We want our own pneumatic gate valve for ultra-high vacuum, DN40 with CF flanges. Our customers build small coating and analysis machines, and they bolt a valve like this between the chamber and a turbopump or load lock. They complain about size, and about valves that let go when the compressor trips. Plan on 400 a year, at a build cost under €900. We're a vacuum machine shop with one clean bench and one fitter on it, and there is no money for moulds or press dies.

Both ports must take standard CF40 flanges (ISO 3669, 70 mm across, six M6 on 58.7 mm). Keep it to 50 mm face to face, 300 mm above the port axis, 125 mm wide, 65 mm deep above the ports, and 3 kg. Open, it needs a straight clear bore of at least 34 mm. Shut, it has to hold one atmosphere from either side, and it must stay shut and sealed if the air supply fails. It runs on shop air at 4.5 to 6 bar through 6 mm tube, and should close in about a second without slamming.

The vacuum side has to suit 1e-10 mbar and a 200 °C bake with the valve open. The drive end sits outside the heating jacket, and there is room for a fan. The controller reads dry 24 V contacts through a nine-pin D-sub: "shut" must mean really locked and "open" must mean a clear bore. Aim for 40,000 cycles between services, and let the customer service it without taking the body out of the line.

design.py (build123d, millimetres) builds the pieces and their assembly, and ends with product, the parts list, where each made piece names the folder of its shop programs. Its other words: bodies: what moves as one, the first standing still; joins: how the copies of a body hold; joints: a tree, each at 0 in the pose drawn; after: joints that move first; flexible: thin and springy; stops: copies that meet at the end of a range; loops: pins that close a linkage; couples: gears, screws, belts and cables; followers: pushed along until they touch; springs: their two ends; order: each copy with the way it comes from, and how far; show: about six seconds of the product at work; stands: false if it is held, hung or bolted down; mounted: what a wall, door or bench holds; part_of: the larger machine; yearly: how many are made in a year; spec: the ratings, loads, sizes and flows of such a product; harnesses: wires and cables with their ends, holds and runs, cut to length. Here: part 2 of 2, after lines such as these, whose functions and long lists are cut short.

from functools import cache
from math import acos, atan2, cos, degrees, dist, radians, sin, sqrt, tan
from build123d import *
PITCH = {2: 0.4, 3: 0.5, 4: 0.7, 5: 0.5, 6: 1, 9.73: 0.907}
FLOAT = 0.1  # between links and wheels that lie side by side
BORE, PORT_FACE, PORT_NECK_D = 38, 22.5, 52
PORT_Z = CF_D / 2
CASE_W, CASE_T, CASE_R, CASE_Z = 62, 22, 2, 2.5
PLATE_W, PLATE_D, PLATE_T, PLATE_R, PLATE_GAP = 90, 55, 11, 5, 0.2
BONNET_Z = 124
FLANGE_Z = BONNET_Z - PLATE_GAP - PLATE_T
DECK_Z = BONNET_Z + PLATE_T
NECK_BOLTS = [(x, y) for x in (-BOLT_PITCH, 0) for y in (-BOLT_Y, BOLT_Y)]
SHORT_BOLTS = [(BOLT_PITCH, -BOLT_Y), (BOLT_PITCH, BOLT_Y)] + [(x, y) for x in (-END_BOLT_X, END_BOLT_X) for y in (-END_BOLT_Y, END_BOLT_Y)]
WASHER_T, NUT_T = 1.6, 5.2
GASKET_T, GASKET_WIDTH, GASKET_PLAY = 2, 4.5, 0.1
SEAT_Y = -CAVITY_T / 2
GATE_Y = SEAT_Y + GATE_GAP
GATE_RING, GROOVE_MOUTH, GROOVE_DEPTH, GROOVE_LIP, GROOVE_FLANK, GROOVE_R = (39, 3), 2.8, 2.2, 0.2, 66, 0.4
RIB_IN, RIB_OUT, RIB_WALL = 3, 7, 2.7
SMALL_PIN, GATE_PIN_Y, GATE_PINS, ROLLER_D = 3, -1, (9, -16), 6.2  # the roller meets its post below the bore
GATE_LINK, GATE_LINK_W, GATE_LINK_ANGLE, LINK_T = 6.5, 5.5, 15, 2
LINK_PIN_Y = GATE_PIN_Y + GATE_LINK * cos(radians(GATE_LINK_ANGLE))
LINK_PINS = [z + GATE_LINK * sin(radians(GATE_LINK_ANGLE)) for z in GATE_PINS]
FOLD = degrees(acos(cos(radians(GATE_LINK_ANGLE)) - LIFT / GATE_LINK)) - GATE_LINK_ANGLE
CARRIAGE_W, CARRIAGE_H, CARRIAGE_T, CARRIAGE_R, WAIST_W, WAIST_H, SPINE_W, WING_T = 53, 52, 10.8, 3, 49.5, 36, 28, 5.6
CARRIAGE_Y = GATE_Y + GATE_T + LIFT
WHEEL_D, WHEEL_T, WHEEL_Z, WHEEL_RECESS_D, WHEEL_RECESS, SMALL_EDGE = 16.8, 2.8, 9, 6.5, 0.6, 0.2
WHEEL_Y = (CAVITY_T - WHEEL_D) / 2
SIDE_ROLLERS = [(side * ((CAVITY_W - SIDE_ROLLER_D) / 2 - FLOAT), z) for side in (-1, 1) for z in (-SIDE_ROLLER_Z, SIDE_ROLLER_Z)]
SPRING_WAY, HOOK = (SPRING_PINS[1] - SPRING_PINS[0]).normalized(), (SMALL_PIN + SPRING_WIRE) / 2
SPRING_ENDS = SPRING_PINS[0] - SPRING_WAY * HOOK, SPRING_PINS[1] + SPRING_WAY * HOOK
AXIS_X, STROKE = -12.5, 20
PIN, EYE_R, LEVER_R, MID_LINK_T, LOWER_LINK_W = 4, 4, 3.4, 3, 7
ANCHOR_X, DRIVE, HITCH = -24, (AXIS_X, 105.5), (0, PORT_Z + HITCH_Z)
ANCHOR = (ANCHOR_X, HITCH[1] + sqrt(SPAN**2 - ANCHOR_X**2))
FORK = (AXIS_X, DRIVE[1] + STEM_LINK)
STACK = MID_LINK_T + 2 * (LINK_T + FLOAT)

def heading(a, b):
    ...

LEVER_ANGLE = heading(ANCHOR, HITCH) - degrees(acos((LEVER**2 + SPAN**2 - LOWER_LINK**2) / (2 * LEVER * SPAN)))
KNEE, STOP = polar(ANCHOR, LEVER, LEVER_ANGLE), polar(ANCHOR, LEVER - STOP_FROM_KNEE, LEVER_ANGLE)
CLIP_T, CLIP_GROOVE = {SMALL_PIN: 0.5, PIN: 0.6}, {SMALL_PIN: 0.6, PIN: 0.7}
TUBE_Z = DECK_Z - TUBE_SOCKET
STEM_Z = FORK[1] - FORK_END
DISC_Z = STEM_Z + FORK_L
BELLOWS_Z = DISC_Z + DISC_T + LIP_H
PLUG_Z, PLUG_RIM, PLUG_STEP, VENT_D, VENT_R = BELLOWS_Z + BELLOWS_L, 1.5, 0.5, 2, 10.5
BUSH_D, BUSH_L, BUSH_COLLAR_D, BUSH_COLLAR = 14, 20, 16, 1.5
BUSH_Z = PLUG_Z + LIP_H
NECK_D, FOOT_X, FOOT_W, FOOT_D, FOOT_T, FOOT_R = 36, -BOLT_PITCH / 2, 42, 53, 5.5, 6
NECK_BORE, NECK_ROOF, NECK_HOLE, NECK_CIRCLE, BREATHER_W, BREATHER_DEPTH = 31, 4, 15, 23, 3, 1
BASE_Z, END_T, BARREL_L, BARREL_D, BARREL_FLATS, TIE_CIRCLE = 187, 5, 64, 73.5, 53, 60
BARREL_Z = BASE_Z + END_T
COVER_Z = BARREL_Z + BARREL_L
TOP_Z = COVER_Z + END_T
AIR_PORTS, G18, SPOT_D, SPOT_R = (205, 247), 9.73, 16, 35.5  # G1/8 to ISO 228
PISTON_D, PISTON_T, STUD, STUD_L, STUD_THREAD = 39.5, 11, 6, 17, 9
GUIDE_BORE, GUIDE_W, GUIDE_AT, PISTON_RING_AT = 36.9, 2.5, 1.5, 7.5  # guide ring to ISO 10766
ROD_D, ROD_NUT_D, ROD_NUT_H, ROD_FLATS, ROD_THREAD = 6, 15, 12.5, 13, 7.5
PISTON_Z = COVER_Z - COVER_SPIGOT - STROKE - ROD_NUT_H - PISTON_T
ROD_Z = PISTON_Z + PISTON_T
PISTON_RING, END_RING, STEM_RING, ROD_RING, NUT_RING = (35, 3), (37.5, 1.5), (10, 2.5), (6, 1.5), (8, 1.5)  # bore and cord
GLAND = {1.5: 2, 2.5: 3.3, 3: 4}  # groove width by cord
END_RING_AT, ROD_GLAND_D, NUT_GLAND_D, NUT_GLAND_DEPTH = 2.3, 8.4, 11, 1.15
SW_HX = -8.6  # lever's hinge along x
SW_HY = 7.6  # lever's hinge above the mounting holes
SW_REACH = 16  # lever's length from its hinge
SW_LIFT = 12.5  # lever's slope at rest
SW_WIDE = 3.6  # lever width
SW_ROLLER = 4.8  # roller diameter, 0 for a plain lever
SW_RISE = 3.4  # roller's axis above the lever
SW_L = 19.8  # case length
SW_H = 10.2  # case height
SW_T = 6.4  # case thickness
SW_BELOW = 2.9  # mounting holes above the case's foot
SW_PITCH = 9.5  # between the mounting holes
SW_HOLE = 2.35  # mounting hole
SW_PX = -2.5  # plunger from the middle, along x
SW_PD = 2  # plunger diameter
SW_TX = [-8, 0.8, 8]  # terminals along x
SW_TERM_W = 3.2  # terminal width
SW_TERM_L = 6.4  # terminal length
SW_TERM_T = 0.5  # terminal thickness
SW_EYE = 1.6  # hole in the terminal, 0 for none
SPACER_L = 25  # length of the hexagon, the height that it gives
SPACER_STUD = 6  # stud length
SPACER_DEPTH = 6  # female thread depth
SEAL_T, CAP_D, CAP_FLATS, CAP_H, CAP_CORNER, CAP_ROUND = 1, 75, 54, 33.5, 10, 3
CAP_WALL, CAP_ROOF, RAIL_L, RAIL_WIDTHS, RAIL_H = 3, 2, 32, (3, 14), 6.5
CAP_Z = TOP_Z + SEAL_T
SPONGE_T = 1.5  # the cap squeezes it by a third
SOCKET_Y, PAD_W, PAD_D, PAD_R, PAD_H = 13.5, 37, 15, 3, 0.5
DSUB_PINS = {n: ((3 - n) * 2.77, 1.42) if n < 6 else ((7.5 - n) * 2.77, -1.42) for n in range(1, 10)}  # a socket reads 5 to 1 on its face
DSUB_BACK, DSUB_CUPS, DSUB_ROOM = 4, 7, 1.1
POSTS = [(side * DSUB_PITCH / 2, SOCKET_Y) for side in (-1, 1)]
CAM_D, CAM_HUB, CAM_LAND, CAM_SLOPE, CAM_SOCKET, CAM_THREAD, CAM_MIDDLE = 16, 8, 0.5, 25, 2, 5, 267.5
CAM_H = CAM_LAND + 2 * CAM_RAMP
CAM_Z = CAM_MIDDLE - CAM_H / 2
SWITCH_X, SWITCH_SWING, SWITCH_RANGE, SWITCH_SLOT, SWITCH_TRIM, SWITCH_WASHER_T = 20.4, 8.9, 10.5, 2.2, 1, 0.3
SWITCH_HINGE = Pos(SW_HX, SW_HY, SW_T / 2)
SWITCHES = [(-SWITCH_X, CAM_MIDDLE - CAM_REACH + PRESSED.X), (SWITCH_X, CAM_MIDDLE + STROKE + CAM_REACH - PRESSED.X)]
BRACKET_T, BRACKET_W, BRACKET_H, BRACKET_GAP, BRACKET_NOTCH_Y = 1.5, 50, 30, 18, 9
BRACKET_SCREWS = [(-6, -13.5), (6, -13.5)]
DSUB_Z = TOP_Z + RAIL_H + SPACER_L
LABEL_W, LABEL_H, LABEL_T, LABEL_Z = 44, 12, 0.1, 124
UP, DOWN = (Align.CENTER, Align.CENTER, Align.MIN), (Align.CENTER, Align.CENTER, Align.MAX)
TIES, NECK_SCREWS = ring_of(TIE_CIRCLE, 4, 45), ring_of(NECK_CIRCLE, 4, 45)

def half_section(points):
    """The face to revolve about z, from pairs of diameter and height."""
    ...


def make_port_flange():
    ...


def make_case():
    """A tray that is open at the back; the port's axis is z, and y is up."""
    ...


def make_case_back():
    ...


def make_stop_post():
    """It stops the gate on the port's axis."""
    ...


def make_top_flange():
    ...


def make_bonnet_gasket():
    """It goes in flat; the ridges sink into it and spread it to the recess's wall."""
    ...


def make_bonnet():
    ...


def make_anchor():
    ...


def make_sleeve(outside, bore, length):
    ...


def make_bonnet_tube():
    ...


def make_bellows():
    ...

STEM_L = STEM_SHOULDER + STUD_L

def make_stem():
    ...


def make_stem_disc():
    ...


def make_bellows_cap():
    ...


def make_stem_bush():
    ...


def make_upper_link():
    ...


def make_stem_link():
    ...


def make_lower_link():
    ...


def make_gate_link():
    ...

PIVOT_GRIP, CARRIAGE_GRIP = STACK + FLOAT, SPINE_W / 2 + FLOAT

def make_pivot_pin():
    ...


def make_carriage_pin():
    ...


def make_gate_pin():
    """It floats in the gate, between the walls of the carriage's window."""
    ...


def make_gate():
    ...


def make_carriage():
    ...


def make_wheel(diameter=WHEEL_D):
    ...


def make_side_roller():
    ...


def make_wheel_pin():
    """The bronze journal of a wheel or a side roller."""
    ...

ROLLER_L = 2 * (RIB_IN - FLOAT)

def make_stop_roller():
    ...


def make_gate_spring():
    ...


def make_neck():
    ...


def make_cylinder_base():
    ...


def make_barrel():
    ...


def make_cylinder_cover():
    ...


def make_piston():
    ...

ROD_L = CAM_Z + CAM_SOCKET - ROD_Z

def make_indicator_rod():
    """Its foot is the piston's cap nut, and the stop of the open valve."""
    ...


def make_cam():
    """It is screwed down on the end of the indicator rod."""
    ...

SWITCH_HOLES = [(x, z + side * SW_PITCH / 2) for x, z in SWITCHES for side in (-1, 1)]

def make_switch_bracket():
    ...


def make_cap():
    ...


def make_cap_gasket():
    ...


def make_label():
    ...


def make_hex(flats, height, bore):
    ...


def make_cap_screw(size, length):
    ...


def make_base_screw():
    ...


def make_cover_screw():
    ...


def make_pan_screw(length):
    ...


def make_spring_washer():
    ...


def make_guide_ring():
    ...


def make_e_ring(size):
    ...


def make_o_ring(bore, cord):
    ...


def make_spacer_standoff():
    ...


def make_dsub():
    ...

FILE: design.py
def make_sw_case():
    top = SW_H - SW_BELOW
    with BuildPart() as case:
        with Locations((0, top - SW_H / 2, SW_T / 2)):
            Box(SW_L, SW_H, SW_T)
        chamfer(case.edges().filter_by(Axis.Z), 0.4)
        with Locations((-SW_PITCH / 2, 0, SW_T / 2), (SW_PITCH / 2, 0, SW_T / 2)):
            Cylinder(SW_HOLE / 2, SW_T, mode=Mode.SUBTRACT)
        with Locations((SW_PX, top - 1.4, SW_T / 2)):
            Box(SW_PD + 0.9, 2.8, SW_PD + 0.1, mode=Mode.SUBTRACT)  # the plunger's guide
        with Locations((SW_HX, SW_HY, SW_T / 2)):
            Cylinder(0.65, SW_WIDE + 0.2, mode=Mode.SUBTRACT)  # groove for the lever's hinge
        with BuildSketch(Plane.XY.offset(SW_T - 1.2)):
            with Locations((0, top - SW_H / 2)):
                Rectangle(SW_L, SW_H)
                Rectangle(SW_L - 0.4, SW_H - 0.4, mode=Mode.SUBTRACT)
        extrude(amount=0.15, mode=Mode.SUBTRACT)  # joint of case and cover
    return case.part


def make_sw_lever():
    under = (SW_PX - SW_HX) * tan(radians(SW_LIFT)) + SW_HY  # the lever's height over the plunger
    foot = SW_H - SW_BELOW - 1
    with BuildPart() as lever:
        with Locations(Location((SW_HX, SW_HY, SW_T / 2), (0, 0, SW_LIFT))):
            Cylinder(0.6, SW_WIDE)  # rolled end, the hinge
            with Locations((SW_REACH / 2, 0, 0)):
                Box(SW_REACH, 0.3, SW_WIDE)
            if SW_ROLLER:
                with Locations((SW_REACH, SW_RISE / 2 + 0.3, SW_WIDE / 2 - 0.15), (SW_REACH, SW_RISE / 2 + 0.3, 0.15 - SW_WIDE / 2)):
                    Box(2, SW_RISE + 0.9, 0.3)  # ears
                with Locations((SW_REACH, SW_RISE, 0)):
                    Cylinder(SW_ROLLER / 2, SW_WIDE - 0.6)
                    Cylinder(0.6, SW_WIDE + 0.4)
        with Locations(Location((SW_PX, (under - 0.1 + foot) / 2, SW_T / 2), (90, 0, 0))):
            Cylinder(SW_PD / 2, under - 0.1 - foot)  # the plunger, which follows the lever
    return lever.part


def make_sw_terminals():
    with BuildPart() as tabs:
        with Locations(*[(x, -SW_BELOW - SW_TERM_L / 2, SW_T / 2) for x in SW_TX]):
            Box(SW_TERM_T, SW_TERM_L, SW_TERM_W)
        if SW_EYE:
            with Locations(*[Location((x, -SW_BELOW - SW_TERM_L + 2.2, SW_T / 2), (0, 90, 0)) for x in SW_TX]):
                Cylinder(SW_EYE / 2, 2, mode=Mode.SUBTRACT)
    return tabs.part


# One-way throttle elbow: it seats on z = 0, and the tube comes from +x
ELBOW_TUBE_Z, ELBOW_REACH, ELBOW_THREAD = 10.5, 19, 6


@cache
def make_throttle_stud():
    with BuildPart() as stud:
        revolve(half_section([(4, -ELBOW_THREAD), (G18, -ELBOW_THREAD), (G18, 0), (13.5, 0), (13.5, 2), (12.5, 2.5), (12.5, 4), (9, 4), (9, 17.5),
                              (9.5, 17.5), (9.5, 23.5), (5, 23.5), (5, 18), (0, 18), (0, 14), (4, 14)]))
        add(Pos(Z=17.5) * make_hex(10, 3.5, 9))
        with Locations(Location((0, 0, ELBOW_TUBE_Z), (0, 90, 0))):
            Hole(3 / 2)
    return stud.part


@cache
def make_throttle_body():
    with BuildPart() as body:
        with Locations((0, 0, 4)):
            Cylinder(14.5 / 2, 13.5, align=UP)
        fillet(body.edges().filter_by(GeomType.CIRCLE), 0.8)
        with Locations(Location((0, 0, ELBOW_TUBE_Z), (0, 90, 0))):
            Cylinder(11.5 / 2, ELBOW_REACH - 3.5, align=UP)
            Cylinder(8 / 2, ELBOW_REACH, align=UP)
        with BuildSketch(Plane.YZ.offset(ELBOW_REACH)):
            with Locations((0, ELBOW_TUBE_Z)):
                Ellipse(5, 6.5)  # release collar
        extrude(amount=-1.2)
        with Locations(Location((0, 0, ELBOW_TUBE_Z), (0, 90, 0))):
            Cylinder(6 / 2, ELBOW_REACH, align=UP, mode=Mode.SUBTRACT)
        Hole(9 / 2)
    return body.part


def make_throttle_needle():
    with BuildPart() as needle:
        revolve(half_section([(0, 19), (5, 19), (5, 30), (8, 30), (8, 34.5), (7, 35), (5, 35), (5, 33), (0, 33)]))
        add(Pos(Z=26) * make_hex(9, 3.5, 0))  # the locknut that holds the setting, one piece with the needle
        with Locations((0, 0, 30)), PolarLocations(4, 30):
            Box(0.35, 0.35, 5, rotation=(0, 0, 45), align=UP, mode=Mode.SUBTRACT)  # straight knurl
    return needle.part


def on_axis(z, x=0, y=0, turn=(0, 0, 0)):
    """A place that is measured from the actuator's axis."""
    return Location((AXIS_X + x, y, z), turn)


def facing(point, y, angle=0):
    """A place at x and z whose own z points to the front."""
    return Location((point[0], y, point[1]), (90, 0, angle))


def across(x, y, z, side=1):
    """A place at a height over the port's axis whose own z points along x."""
    return Location(Plane((x, y, PORT_Z + z), (0, 1, 0), (side, 0, 0)))


OVER = (180, 0, 0)
PIVOTS = [(point, -STACK / 2) for point in (ANCHOR, DRIVE, STOP, KNEE, FORK)] + [(HITCH, -MID_LINK_T / 2)]
WHEEL_SEATS = [across(side * WAIST_W / 2, WHEEL_Y, z, side) for side in (-1, 1) for z in (-WHEEL_Z, WHEEL_Z)]
SIDE_SEATS = [facing((x, PORT_Z + z), CARRIAGE_Y + WING_T) * Rot(OVER) for x, z in SIDE_ROLLERS]
SWITCH_PLACES = [facing((AXIS_X + x, z), SW_T / 2, 90 if x > 0 else -90) for x, z in SWITCHES]
ELBOWS = [on_axis(z, SPOT_R, turn=(0, 90, swivel)) for z, swivel in zip(AIR_PORTS, (-20, -25))]

if __name__ == "__main__":
    port_flange, upper_link, gate_link, wheel, wheel_pin = make_port_flange(), make_upper_link(), make_gate_link(), make_wheel(), make_wheel_pin()
    assembly = Compound(children=[
        facing((0, PORT_Z), 0) * make_case(),  # Case-1
        facing((0, PORT_Z), CASE_T / 2) * make_case_back(),  # Case back-1
        Pos(Z=CASE_Z) * make_stop_post(),  # Stop post-1
        *[Location((0, side * PORT_FACE, PORT_Z), (-90 * side, 0, 0)) * port_flange for side in (-1, 1)],  # Port flange
        Pos(Z=FLANGE_Z) * make_top_flange(),  # Top flange-1
        Pos(Z=BONNET_Z - (PLATE_GAP + GASKET_T) / 2) * make_bonnet_gasket(),  # Bonnet gasket-1
        Pos(Z=BONNET_Z) * make_bonnet(),  # Bonnet-1
        *[Location((x, y, FLANGE_Z), OVER) * make_spring_washer() for x, y in SHORT_BOLTS + NECK_BOLTS],  # Spring washer
        *[Location((x, y, FLANGE_Z - WASHER_T), OVER) * make_cap_screw(6, 20) for x, y in SHORT_BOLTS],  # Bonnet screw
        *[Location((x, y, FLANGE_Z - WASHER_T), OVER) * make_cap_screw(6, 35) for x, y in NECK_BOLTS],  # Long bonnet screw
        Pos(ANCHOR_X, 0, ANCHOR[1] - EYE_R) * make_anchor(),  # Anchor-1
        on_axis(TUBE_Z) * make_bonnet_tube(),  # Bonnet tube-1
        on_axis(STEM_Z) * make_stem(),  # Stem-1
        on_axis(DISC_Z) * make_stem_disc(),  # Stem disc-1
        on_axis(BELLOWS_Z) * make_bellows(),  # Bellows-1
        on_axis(PLUG_Z) * make_bellows_cap(),  # Bellows cap-1
        on_axis(BUSH_Z) * make_stem_bush(),  # Stem bush-1
        facing(DRIVE, MID_LINK_T / 2, 90) * make_stem_link(),  # Stem link-1
        *[facing(ANCHOR, y, LEVER_ANGLE) * upper_link for y in (LINK_T - STACK / 2, STACK / 2)],  # Upper link
        facing(HITCH, MID_LINK_T / 2, heading(HITCH, KNEE)) * make_lower_link(),  # Lower link-1
        *[facing(point, y) * Rot(OVER) * make_pivot_pin() for point, y in PIVOTS],  # Pivot pin
        *[facing(point, y + PIVOT_GRIP + CLIP_T[PIN], -90 if point == HITCH else 180) * make_e_ring(PIN) for point, y in PIVOTS],  # Pivot clip
        facing((0, PORT_Z), CARRIAGE_Y) * make_carriage(),  # Carriage-1
        *[seat * Pos(Z=FLOAT) * wheel for seat in WHEEL_SEATS],  # Wheel
        *[seat * Pos(Z=FLOAT) * make_side_roller() for seat in SIDE_SEATS],  # Side roller
        *[seat * wheel_pin for seat in WHEEL_SEATS + SIDE_SEATS],  # Wheel pin
        *[across(0, LINK_PIN_Y, z) * make_carriage_pin() for z in LINK_PINS],  # Carriage pin
        *[across(side * CARRIAGE_GRIP, LINK_PIN_Y, z, side) * Rot(Z=180) * make_e_ring(SMALL_PIN) for z in LINK_PINS for side in (-1, 1)],  # Carriage clip
        *[across(side * (RIB_OUT + FLOAT), GATE_PIN_Y, z, side) * Rot(Z=side * GATE_LINK_ANGLE) * gate_link for z in GATE_PINS for side in (-1, 1)],  # Gate link
        facing((0, PORT_Z), GATE_Y) * make_gate(),  # Gate-1
        facing((0, PORT_Z), (SEAT_Y + GATE_Y + GROOVE_DEPTH) / 2) * make_o_ring(*GATE_RING),  # Gate O-ring-1
        *[across(0, GATE_PIN_Y, z) * make_gate_pin() for z in GATE_PINS],  # Gate pin
        across(-ROLLER_L / 2, GATE_PIN_Y, GATE_PINS[1]) * make_stop_roller(),  # Stop roller-1
        Location(Plane(SPRING_ENDS[0], (1, 0, 0), SPRING_WAY)) * Rot(Z=90) * make_gate_spring(),  # Gate spring-1
        on_axis(DECK_Z) * make_neck(),  # Neck-1
        *[Pos(x, y, DECK_Z + FOOT_T) * make_hex(10, NUT_T, 6) for x, y in NECK_BOLTS],  # Neck nut
        *[on_axis(BASE_Z - NECK_ROOF, x, y, OVER) * make_cap_screw(4, 12) for x, y in NECK_SCREWS],  # Neck screw
        on_axis(BASE_Z) * make_cylinder_base(),  # Cylinder base-1
        on_axis(BUSH_Z + BUSH_L + GLAND[STEM_RING[1]] / 2) * make_o_ring(*STEM_RING),  # Stem O-ring-1
        on_axis(BARREL_Z) * make_barrel(),  # Barrel-1
        *[on_axis(BASE_Z, x, y, OVER) * make_base_screw() for x, y in TIES],  # Base screw
        *[on_axis(z) * make_o_ring(*END_RING) for z in (BARREL_Z + END_RING_AT, COVER_Z - END_RING_AT)],  # End O-ring
        on_axis(PISTON_Z) * make_piston(),  # Piston-1
        on_axis(PISTON_Z + PISTON_RING_AT) * make_o_ring(*PISTON_RING),  # Piston O-ring-1
        on_axis(PISTON_Z + GUIDE_AT) * make_guide_ring(),  # Guide ring-1
        on_axis(ROD_Z - NUT_GLAND_DEPTH / 2) * make_o_ring(*NUT_RING),  # Nut O-ring-1
        on_axis(ROD_Z) * make_indicator_rod(),  # Indicator rod-1
        on_axis(COVER_Z) * make_cylinder_cover(),  # Cylinder cover-1
        on_axis(COVER_Z) * make_o_ring(*ROD_RING),  # Rod O-ring-1
        *[on_axis(TOP_Z - 0.12, x, y) * make_cover_screw() for x, y in TIES],  # Cover screw
        *[place * make_throttle_stud() for place in ELBOWS],  # Throttle stud
        *[place * make_throttle_body() for place in ELBOWS],  # Throttle body
        *[place * make_throttle_needle() for place in ELBOWS],  # Throttle needle
        on_axis(CAM_Z) * make_cam(),  # Cam-1
        on_axis(CAM_Z + CAM_H) * make_pan_screw(6),  # Cam screw-1
        on_axis(TOP_Z) * make_switch_bracket(),  # Switch bracket-1
        *[place * make_sw_case() for place in SWITCH_PLACES],  # Limit switch
        *[place * make_sw_terminals() for place in SWITCH_PLACES],  # Switch terminals
        *[place * SWITCH_HINGE * Rot(Z=-swing) * SWITCH_HINGE.inverse() * make_sw_lever() for place, swing in zip(SWITCH_PLACES, (SWITCH_SWING, 0))],  # Switch lever
        *[facing((AXIS_X + x, z), -SW_T / 2 - BRACKET_T) * make_sleeve(5, 2.2, SWITCH_WASHER_T) for x, z in SWITCH_HOLES],  # Switch washer
        *[facing((AXIS_X + x, z), -SW_T / 2 - BRACKET_T - SWITCH_WASHER_T) * make_cap_screw(2, 12) for x, z in SWITCH_HOLES],  # Switch screw
        *[facing((AXIS_X + x, z), SW_T / 2) * Rot(OVER) * make_hex(4, 1.6, 2) for x, z in SWITCH_HOLES],  # Switch nut
        *[on_axis(TOP_Z + BRACKET_T, x, y) * make_pan_screw(6) for x, y in BRACKET_SCREWS],  # Bracket screw
        *[on_axis(TOP_Z + RAIL_H, x, y) * make_spacer_standoff() for x, y in POSTS],  # Standoff
        on_axis(DSUB_Z, 0, SOCKET_Y) * make_dsub(),  # Connector-1
        on_axis(TOP_Z - (SPONGE_T - SEAL_T) / 2) * make_cap_gasket(),  # Cap gasket-1
        on_axis(CAP_Z) * make_cap(),  # Cap-1
        *[on_axis(CAP_Z + CAP_H + PAD_H, x, y) * make_pan_screw(8) for x, y in POSTS],  # Connector screw
        Location(Plane.YZ.offset(PLATE_W / 2)) * Pos(0, LABEL_Z) * make_label(),  # Label-1
    ])


def made(folder, material, finish="stainless steel", **more):
    return {"folder": folder, "material": material, "finish": finish, **more}


def stainless(name):
    return {"bought": name, "material": "stainless steel 304", "finish": "stainless steel"}


def fkm(ring):
    return {"bought": "ORING {}x{}".format(*ring), "material": "rubber FKM", "finish": "black rubber"}


def thread(male, size, start, end):
    return {"male": male, "d": size, "pitch": PITCH[size], "from": [0, 0, start], "to": [0, 0, end]}


def copies(name, count, first=1):
    return [f"{name}-{n}" for n in range(first, first + count)]


def hinge(name, on, moves, at, axis, **more):
    return {"name": name, "type": "hinge", "on": on, "moves": moves, "at": at, "axis": axis, **more}


def xz(point):
    return [point[0], 0, point[1]]


def put(names, way=None, travel=30):
    return {"put": [names] if isinstance(names, str) else names, **({"from": way, "travel": travel} if way else {})}


def by_side(name, places, rise):
    """Fasteners that come in from the front or the back, and then along their axis."""
    return [{"put": [f"{name}-{n}" for n, (_, y) in enumerate(places, 1) if y * side > 0], "path": [[0, 0, rise], [0, 40 * side, 0]]} for side in (-1, 1)]


def cup(pin):
    x, y = DSUB_PINS[pin]
    return [AXIS_X + x, SOCKET_Y + y, DSUB_Z - DSUB_CUPS]


def tag(switch, pole):
    return (SWITCH_PLACES[switch] * Pos(SW_TX[pole], 2.2 - SW_BELOW - SW_TERM_L, (SW_T - SW_TERM_W) / 2)).position


POLES = {"COM": "black", "NO": "red", "NC": "blue"}
LEFT, RIGHT, FRONT, BACK, BELOW, ABOVE = [-1, 0, 0], [1, 0, 0], [0, -1, 0], [0, 1, 0], [0, 0, -1], [0, 0, 1]
S304, PH, ALU, BRONZE, BLACK = "stainless steel 304L", "stainless steel 17-4PH", "aluminium 6061-T6", "phosphor bronze", "black anodised"
DLC = "black dlc"
THROTTLE = "one-way throttle elbow G1/8, 6 mm tube, meter-out, 10 bar"
SWITCH = "subminiature microswitch with lever, roller, 20 x 10, 5 A, solder"

product = {
    "name": "Pneumatic UHV gate valve DN40 CF",
    "yearly": 400,
    "pieces": {
        "Case": made("case", S304),
        "Case back": made("case_back", S304),
        "Stop post": made("stop_post", S304),
        "Port flange": made("port_flange", S304),
        "Top flange": made("top_flange", S304),
        "Bonnet gasket": made("bonnet_gasket", "copper OFHC", "copper", set=True),
        "Bonnet": made("bonnet", S304),
        "Anchor": made("anchor", S304),
        "Bonnet tube": made("bonnet_tube", S304),
        "Stem": made("stem", S304, threads=[thread(True, STUD, STEM_L, STEM_L - STUD_THREAD)]),
        "Stem disc": made("stem_disc", S304),
        "Bellows": made("bellows", "stainless steel 316L"),
        "Bellows cap": made("bellows_cap", S304),
        "Stem bush": made("stem_bush", BRONZE, "bronze"),
        "Stem link": made("stem_link", PH),
        "Upper link": made("upper_link", PH),
        "Lower link": made("lower_link", PH),
        "Pivot pin": made("pivot_pin", PH, DLC),
        "Carriage": made("carriage", S304),
        "Wheel": made("wheel", PH),
        "Side roller": made("side_roller", PH),
        "Wheel pin": made("wheel_pin", BRONZE, "bronze"),
        "Carriage pin": made("carriage_pin", PH, DLC),
        "Gate pin": made("gate_pin", PH, DLC),
        "Gate link": made("gate_link", PH, DLC),
        "Gate": made("gate", S304),
        "Stop roller": made("stop_roller", BRONZE, "bronze"),
        "Gate spring": made("gate_spring", "stainless steel 304"),
        "Neck": made("neck", ALU, BLACK),
        "Cylinder base": made("cylinder_base", ALU, BLACK),
        "Barrel": made("barrel", ALU, BLACK),
        "Piston": made("piston", ALU, "aluminium"),
        "Indicator rod": made("indicator_rod", S304, threads=[thread(False, STUD, 0, ROD_THREAD), thread(False, 3, ROD_L, ROD_L - CAM_THREAD)]),
        "Cylinder cover": made("cylinder_cover", ALU, BLACK),
        "Cam": made("cam", ALU, "aluminium"),
        "Switch bracket": made("switch_bracket", "stainless steel 304"),
        "Cap gasket": made("cap_gasket", "foam", "white rubber"),  # closed-cell silicone sponge
        "Cap": made("cap", ALU, BLACK),
        "Label": made("label", "PET", "white plastic"),
        "Spring washer": stainless("spring lock washer M6, DIN 7980, square section, 6.1 x 9.9 x 1.6"),
        "Bonnet screw": stainless("ISO4762 M6x20"),
        "Long bonnet screw": stainless("ISO4762 M6x35"),
        "Neck nut": stainless("ISO4032 M6"),
        "Neck screw": stainless("ISO4762 M4x12"),
        "Base screw": stainless("ISO4017 M6x16"),
        "Cover screw": stainless("ISO10642 M4x12"),
        "Cam screw": stainless("ISO7045 M3x6"),
        "Switch screw": stainless("ISO4762 M2x12"),
        "Switch washer": stainless("ISO7089 M2"),
        "Switch nut": stainless("ISO4032 M2"),
        "Bracket screw": stainless("ISO7045 M3x6"),
        "Connector screw": stainless("ISO7045 M3x8"),
        "Pivot clip": stainless("DIN6799 3.2"),
        "Carriage clip": stainless("DIN6799 1.9"),
        "Gate O-ring": fkm(GATE_RING),
        "Stem O-ring": fkm(STEM_RING),
        "End O-ring": fkm(END_RING),
        "Piston O-ring": fkm(PISTON_RING),
        "Nut O-ring": fkm(NUT_RING),
        "Rod O-ring": fkm(ROD_RING),
        "Guide ring": {"bought": "split piston guide ring 40 x 36.9 x 2.5, ISO 10766, filled PTFE", "material": "PTFE", "finish": "brown plastic", "grams": 1.3, "flexible": True},
        "Throttle stud": {"bought": THROTTLE, "material": "brass", "finish": "nickel", "grams": 12, "threads": [thread(True, G18, 0, -ELBOW_THREAD), thread(False, 5, 23.5, 18)]},
        "Throttle body": {"bought": THROTTLE, "material": "pbt", "finish": "black plastic", "grams": 4},
        "Throttle needle": {"bought": THROTTLE, "material": "brass", "finish": "nickel", "grams": 4, "threads": [thread(True, 5, 26, 19)]},
        "Limit switch": {"bought": SWITCH, "material": "pbt", "finish": "black plastic", "grams": 1.3},
        "Switch terminals": {"bought": SWITCH, "material": "brass", "finish": "silver-plated", "grams": 0.28},
        "Switch lever": {"bought": SWITCH, "material": "stainless steel 301", "finish": "stainless steel", "grams": 0.25},
        "Standoff": {"bought": "male-female hexagon standoff M3 x 25 + 6, 5.5 across flats, brass", "material": "brass", "finish": "brass", "grams": 5.6,
                     "threads": [thread(True, 3, -0.75, -SPACER_STUD), thread(False, 3, SPACER_L, SPACER_L - SPACER_DEPTH)]},
        "Connector": {"bought": "D-sub 9 socket, solder cups, 3 A", "material": "steel", "finish": "nickel", "grams": 6},
    },
    "bodies": {
        # Clipped pins turn freely in all their eyes; each is counted to one body
        "frame": ["Case-1"],
        "stem": ["Stem-1", "Stem disc-1", "Pivot pin-5", "Pivot clip-5", "Piston-1", "Piston O-ring-1", "Guide ring-1", "Nut O-ring-1", "Indicator rod-1", "Cam-1", "Cam screw-1"],
        "stem link": ["Stem link-1"],
        "lever": copies("Upper link", 2) + copies("Pivot pin", 4) + copies("Pivot clip", 4),
        "lower link": ["Lower link-1"],
        "carriage": ["Carriage-1", "Pivot pin-6", "Pivot clip-6"] + copies("Wheel pin", 8) + copies("Carriage pin", 2) + copies("Carriage clip", 4),
        **{f"wheel {n}": [f"Wheel-{n}"] for n in range(1, 5)},
        **{f"side roller {n}": [f"Side roller-{n}"] for n in range(1, 5)},
        **{f"gate link {n}": [f"Gate link-{n}"] for n in range(1, 5)},
        "gate": ["Gate-1", "Gate O-ring-1"] + copies("Gate pin", 2),
        "roller": ["Stop roller-1"],
        "shut switch": ["Switch lever-1"],
        "open switch": ["Switch lever-2"],
    },
    "joins": [
        # Body and bonnet are vacuum brazed, and their knife edges and ridges are cut after that.
        # Disc and cap are TIG welded, and the bellows is laser welded to their lips.
        *[[name, "Case-1", "braze"] for name in ("Stop post-1", "Case back-1", "Port flange-1", "Top flange-1")],
        *[[name, "Case back-1", "braze"] for name in ("Port flange-2", "Top flange-1")],
        ["Anchor-1", "Bonnet-1", "braze"], ["Bonnet tube-1", "Bonnet-1", "braze"],
        # The bellows is welded to the stem disc too; that end stands under springs
        ["Stem disc-1", "Stem-1", "weld"], ["Bellows-1", "Bellows cap-1", "weld"], ["Bellows cap-1", "Bonnet tube-1", "weld"],
        ["Stem bush-1", "Bellows cap-1", "press"],
        *[[name, "Carriage-1", "press"] for name in copies("Wheel pin", 8)],
        ["Indicator rod-1", "Stem-1", "glue"], ["Cam screw-1", "Indicator rod-1", "glue"],  # thread locker
        ["Label-1", "Bonnet-1", "glue"], ["Label-1", "Top flange-1", "glue"],
    ],
    "joints": [
        {"name": "stroke", "type": "slide", "on": "frame", "moves": "stem", "at": xz(FORK), "axis": ABOVE, "range": [0, STROKE]},
        hinge("fork", "stem", "stem link", xz(FORK), FRONT),
        hinge("anchor", "frame", "lever", xz(ANCHOR), FRONT),
        hinge("knee", "lever", "lower link", xz(KNEE), FRONT),
        {"name": "travel", "type": "slide", "on": "frame", "moves": "carriage", "at": xz(HITCH), "axis": ABOVE},
        *[hinge(f"fold {n + 1}", "carriage", f"gate link {n + 1}", [(-1) ** (n + 1) * 8, LINK_PIN_Y, PORT_Z + LINK_PINS[n // 2]], RIGHT, **({"range": [0, FOLD]} if n == 2 else {})) for n in range(4)],
        hinge("gate", "gate link 3", "gate", [-8, GATE_PIN_Y, PORT_Z + GATE_PINS[1]], RIGHT),
        hinge("roller", "gate", "roller", [0, GATE_PIN_Y, PORT_Z + GATE_PINS[1]], RIGHT),
        *[hinge(f"wheel {n}", "carriage", f"wheel {n}", seat.position, RIGHT) for n, seat in enumerate(WHEEL_SEATS, 1)],
        *[hinge(f"side roller {n}", "carriage", f"side roller {n}", seat.position, BACK) for n, seat in enumerate(SIDE_SEATS, 1)],
        hinge("shut switch", "frame", "shut switch", (SWITCH_PLACES[0] * SWITCH_HINGE).position, BACK, range=[-SWITCH_SWING, SWITCH_RANGE - SWITCH_SWING]),
        hinge("open switch", "frame", "open switch", (SWITCH_PLACES[1] * SWITCH_HINGE).position, BACK, range=[0, SWITCH_RANGE]),
    ],
    "loops": [
        {"between": ["stem link", "lever"], "at": xz(DRIVE), "axis": FRONT},
        {"between": ["lower link", "carriage"], "at": xz(HITCH), "axis": FRONT},
        *[{"between": [f"gate link {n + 1}", "gate"], "at": [(-1) ** (n + 1) * 8, GATE_PIN_Y, PORT_Z + GATE_PINS[n // 2]], "axis": RIGHT} for n in (0, 1, 3)],
    ],
    "couples": [
        # The four gate links make a parallelogram.
        {"follows": "gate", "drive": "fold 3", "ratio": -1, "between": ["Gate pin-1", "Gate link-1"]},
        *[{"follows": f"fold {n}", "drive": "fold 3", "ratio": 1, "between": [f"Gate link-{n}", f"Gate pin-{(n + 1) // 2}"]} for n in (1, 2, 4)],
        # Wheels and side rollers have 0.2 of play, and roll on the wall that they are pressed to
        *[{"follows": f"wheel {n}", "drive": "travel", "between": [f"Wheel-{n}", "Case back-1"], "friction": True} for n in range(1, 5)],
        *[{"follows": f"side roller {n}", "drive": "travel", "between": [f"Side roller-{n}", "Case-1"], "friction": True} for n in range(1, 5)],
    ],
    "followers": [
        {"joint": "fold 3", "between": ["Stop roller-1", "Stop post-1"], "toward": 1},
        {"joint": "shut switch", "between": ["Switch lever-1", "Cam-1"], "toward": -1},
        {"joint": "open switch", "between": ["Switch lever-2", "Cam-1"], "toward": -1},
    ],
    "stops": [
        {"joint": "stroke", "at": 0, "between": ["Lower link-1", "Pivot pin-3"]},
        {"joint": "stroke", "at": STROKE, "between": ["Indicator rod-1", "Cylinder cover-1"]},
    ],
    "springs": [
        {"copy": "Bellows-1", "from": ["stem", [AXIS_X, 0, BELLOWS_Z]], "to": ["frame", [AXIS_X, 0, PLUG_Z]]},
        {"copy": "Gate spring-1", "from": ["gate", SPRING_ENDS[0]], "to": ["carriage", SPRING_ENDS[1]]},
    ],
    "order": [
        {"group": "body", "steps": [put("Case-1"), put("Stop post-1", ABOVE, 120), put("Case back-1", BACK), put("Port flange-1", FRONT), put("Port flange-2", BACK), put("Top flange-1", ABOVE)]},
        {"group": "bonnet", "steps": [put("Bonnet-1"), put("Anchor-1", BELOW), put("Bonnet tube-1", ABOVE)]},
        {"group": "feedthrough", "steps": [
            put("Stem-1"), put("Stem disc-1", ABOVE, 100), put("Bellows-1", ABOVE, 100), put("Bellows cap-1", ABOVE, 60)]},
        {"group": "carriage", "steps": [put("Carriage-1"), put("Lower link-1", FRONT), put("Pivot pin-6", FRONT), put("Pivot clip-6", ABOVE, 45)]},
        {"group": "trolley", "steps": [
            put("Gate-1"), put("Stop roller-1", BACK), put("Gate spring-1", BACK), put(copies("Gate pin", 2), LEFT, 40),
            put(["Gate link-1", "Gate link-3"], LEFT), put(["Gate link-2", "Gate link-4"], RIGHT),
            put("@carriage", BACK), put(copies("Carriage pin", 2), LEFT, 45), put(copies("Carriage clip", 4), BACK, 10),
            put(copies("Wheel", 2), LEFT), put(copies("Wheel pin", 2), LEFT), put(copies("Wheel", 2, 3), RIGHT), put(copies("Wheel pin", 2, 3), RIGHT),
            put(copies("Side roller", 4), BACK), put(copies("Wheel pin", 4, 5), BACK), put("Gate O-ring-1", FRONT)]},
        {"group": "stem", "steps": [put("@feedthrough"), put("Stem link-1", BELOW), put("Pivot pin-5", FRONT), put("Pivot clip-5", RIGHT)]},
        {"group": "insert", "steps": [
            # The upper links hold the stem's fork in their plane while the bellows cap is welded.
            put("@bonnet"), put("Upper link-1", FRONT, 40), put("Upper link-2", BACK, 40), put(["Pivot pin-1", "Pivot pin-3"], FRONT, 40),
            put("@stem", ABOVE, 80), put("Pivot pin-2", FRONT, 40), put("Stem bush-1", ABOVE, 60),
            put("@trolley", RIGHT, 80), put("Pivot pin-4", FRONT, 40), put(copies("Pivot clip", 4), RIGHT, 80)]},
        put("@body"), put("Bonnet gasket-1", ABOVE), put("@insert", ABOVE, 125),
        *[{"group": f"long bolt-{n}", "steps": [put(f"Long bonnet screw-{n}"), put(f"Spring washer-{n + 6}", ABOVE, 40)]} for n in range(1, 5)],
        *by_side("@long bolt", NECK_BOLTS, -34), *by_side("Spring washer", SHORT_BOLTS, -10), *by_side("Bonnet screw", SHORT_BOLTS, -30),
        {"group": "pedestal", "steps": [
            put("Cylinder base-1"), put("End O-ring-1", ABOVE), put("Stem O-ring-1", BELOW), put("Neck-1", BELOW), put(copies("Neck screw", 4), BELOW, 65)]},
        put("@pedestal", ABOVE, 100), *by_side("Neck nut", NECK_BOLTS, 10),
        put("Piston-1", ABOVE), put("Guide ring-1", ABOVE), put("Piston O-ring-1", ABOVE), put("Nut O-ring-1", ABOVE), put("Indicator rod-1", ABOVE),
        put("Barrel-1", ABOVE, 90), *by_side("Base screw", TIES, -18),
        {"group": "cover", "steps": [put("Cylinder cover-1"), put("End O-ring-2", BELOW), put("Rod O-ring-1", ABOVE)]},
        put("@cover", ABOVE), put(copies("Cover screw", 4), ABOVE),
        put(copies("Throttle stud", 2) + copies("Throttle body", 2) + copies("Throttle needle", 2), RIGHT),
        put("Cam-1", ABOVE), put("Cam screw-1", ABOVE), put("Switch bracket-1", ABOVE), put(copies("Bracket screw", 2), ABOVE, 40),
        *[put([f"Limit switch-{n}", f"Switch terminals-{n}", f"Switch lever-{n}"], way) for n, way in ((1, LEFT), (2, RIGHT))],
        put(copies("Switch washer", 4), FRONT, 12), put(copies("Switch screw", 4), FRONT, 13), put(copies("Switch nut", 4), BACK),
        put(copies("Standoff", 2), ABOVE, 40), put("Connector-1", ABOVE), put("Cap gasket-1", ABOVE, 45), put("Cap-1", ABOVE, 45), put(copies("Connector screw", 2), ABOVE), put("Label-1", RIGHT),
    ],
    "harnesses": [{
        "name": "Position signals", "after": "Connector-1",
        "ends": {
            "socket": {"on": "Connector-1", "by": "solder", "at": cup(3), "out": BELOW, "pins": {str(n): cup(n) for n in (1, 2, 3, 6, 7, 8)}},
            **{name: {"on": f"Switch terminals-{n + 1}", "by": "solder", "at": tag(n, 1), "out": BACK, "pins": {pole: tag(n, k) for k, pole in enumerate(POLES)}}
               for n, name in enumerate(("shut", "open"))}},
        "runs": [["shut", 45, [AXIS_X - 18, 19, TOP_Z + 12], "socket"], ["open", 50, [AXIS_X + 18, 19, TOP_Z + 13], "socket"]],
        "wires": [[f"{name} {pole}", f"{name}.{pole}", f"socket.{first + k}", f"AWG26 PTFE {colour}", 1]
                  for name, first in (("shut", 1), ("open", 6)) for k, (pole, colour) in enumerate(POLES.items())],
    }],
    "spec": {
        "mates": [["Port flange-1", "CF40 flange", [0, -PORT_FACE, PORT_Z], FRONT], ["Port flange-2", "CF40 flange", [0, PORT_FACE, PORT_Z], BACK]],
        "vacuum": ["Case-1", "Case back-1", "Stop post-1", "Top flange-1", "Bonnet gasket-1", "Bonnet-1", "Bonnet tube-1",
                   "Bellows cap-1", "Bellows-1", "Stem disc-1", "Stem-1", "Gate-1"] + copies("Port flange", 2),
        "mbar": 1e-10, "bake_c": 200, "volts": 24, "grams": 2700,  # the bake is the open body's; shut it is 150 C, and the actuator bears 80 C
        "work": [{"drive": "stroke", "by": "fluid", "out": "travel", "travel": 48, "rated": 470}],  # the piston's force at 4 bar
        "loads": [{"in": "Barrel-1", "bar": 7}, {"on": "Gate-1", "newtons": 150, "way": BACK}],  # 1 bar across the shut gate
        "flows": [{"of": "nitrogen", "bar": 1, "in": [0, 3 - PORT_FACE, PORT_Z], "out": [0, PORT_FACE - 3, PORT_Z],
                   "open": {"stroke": STROKE}, "shut": {"stroke": 0}, "bore": BORE}],
    },
    "show": [{"move": {"stroke": STROKE}, "seconds": 3}, {"move": {"stroke": 0}, "seconds": 3}],
    "stands": False,
    "mounted": copies("Port flange", 2),
    "part_of": "vacuum system",
}
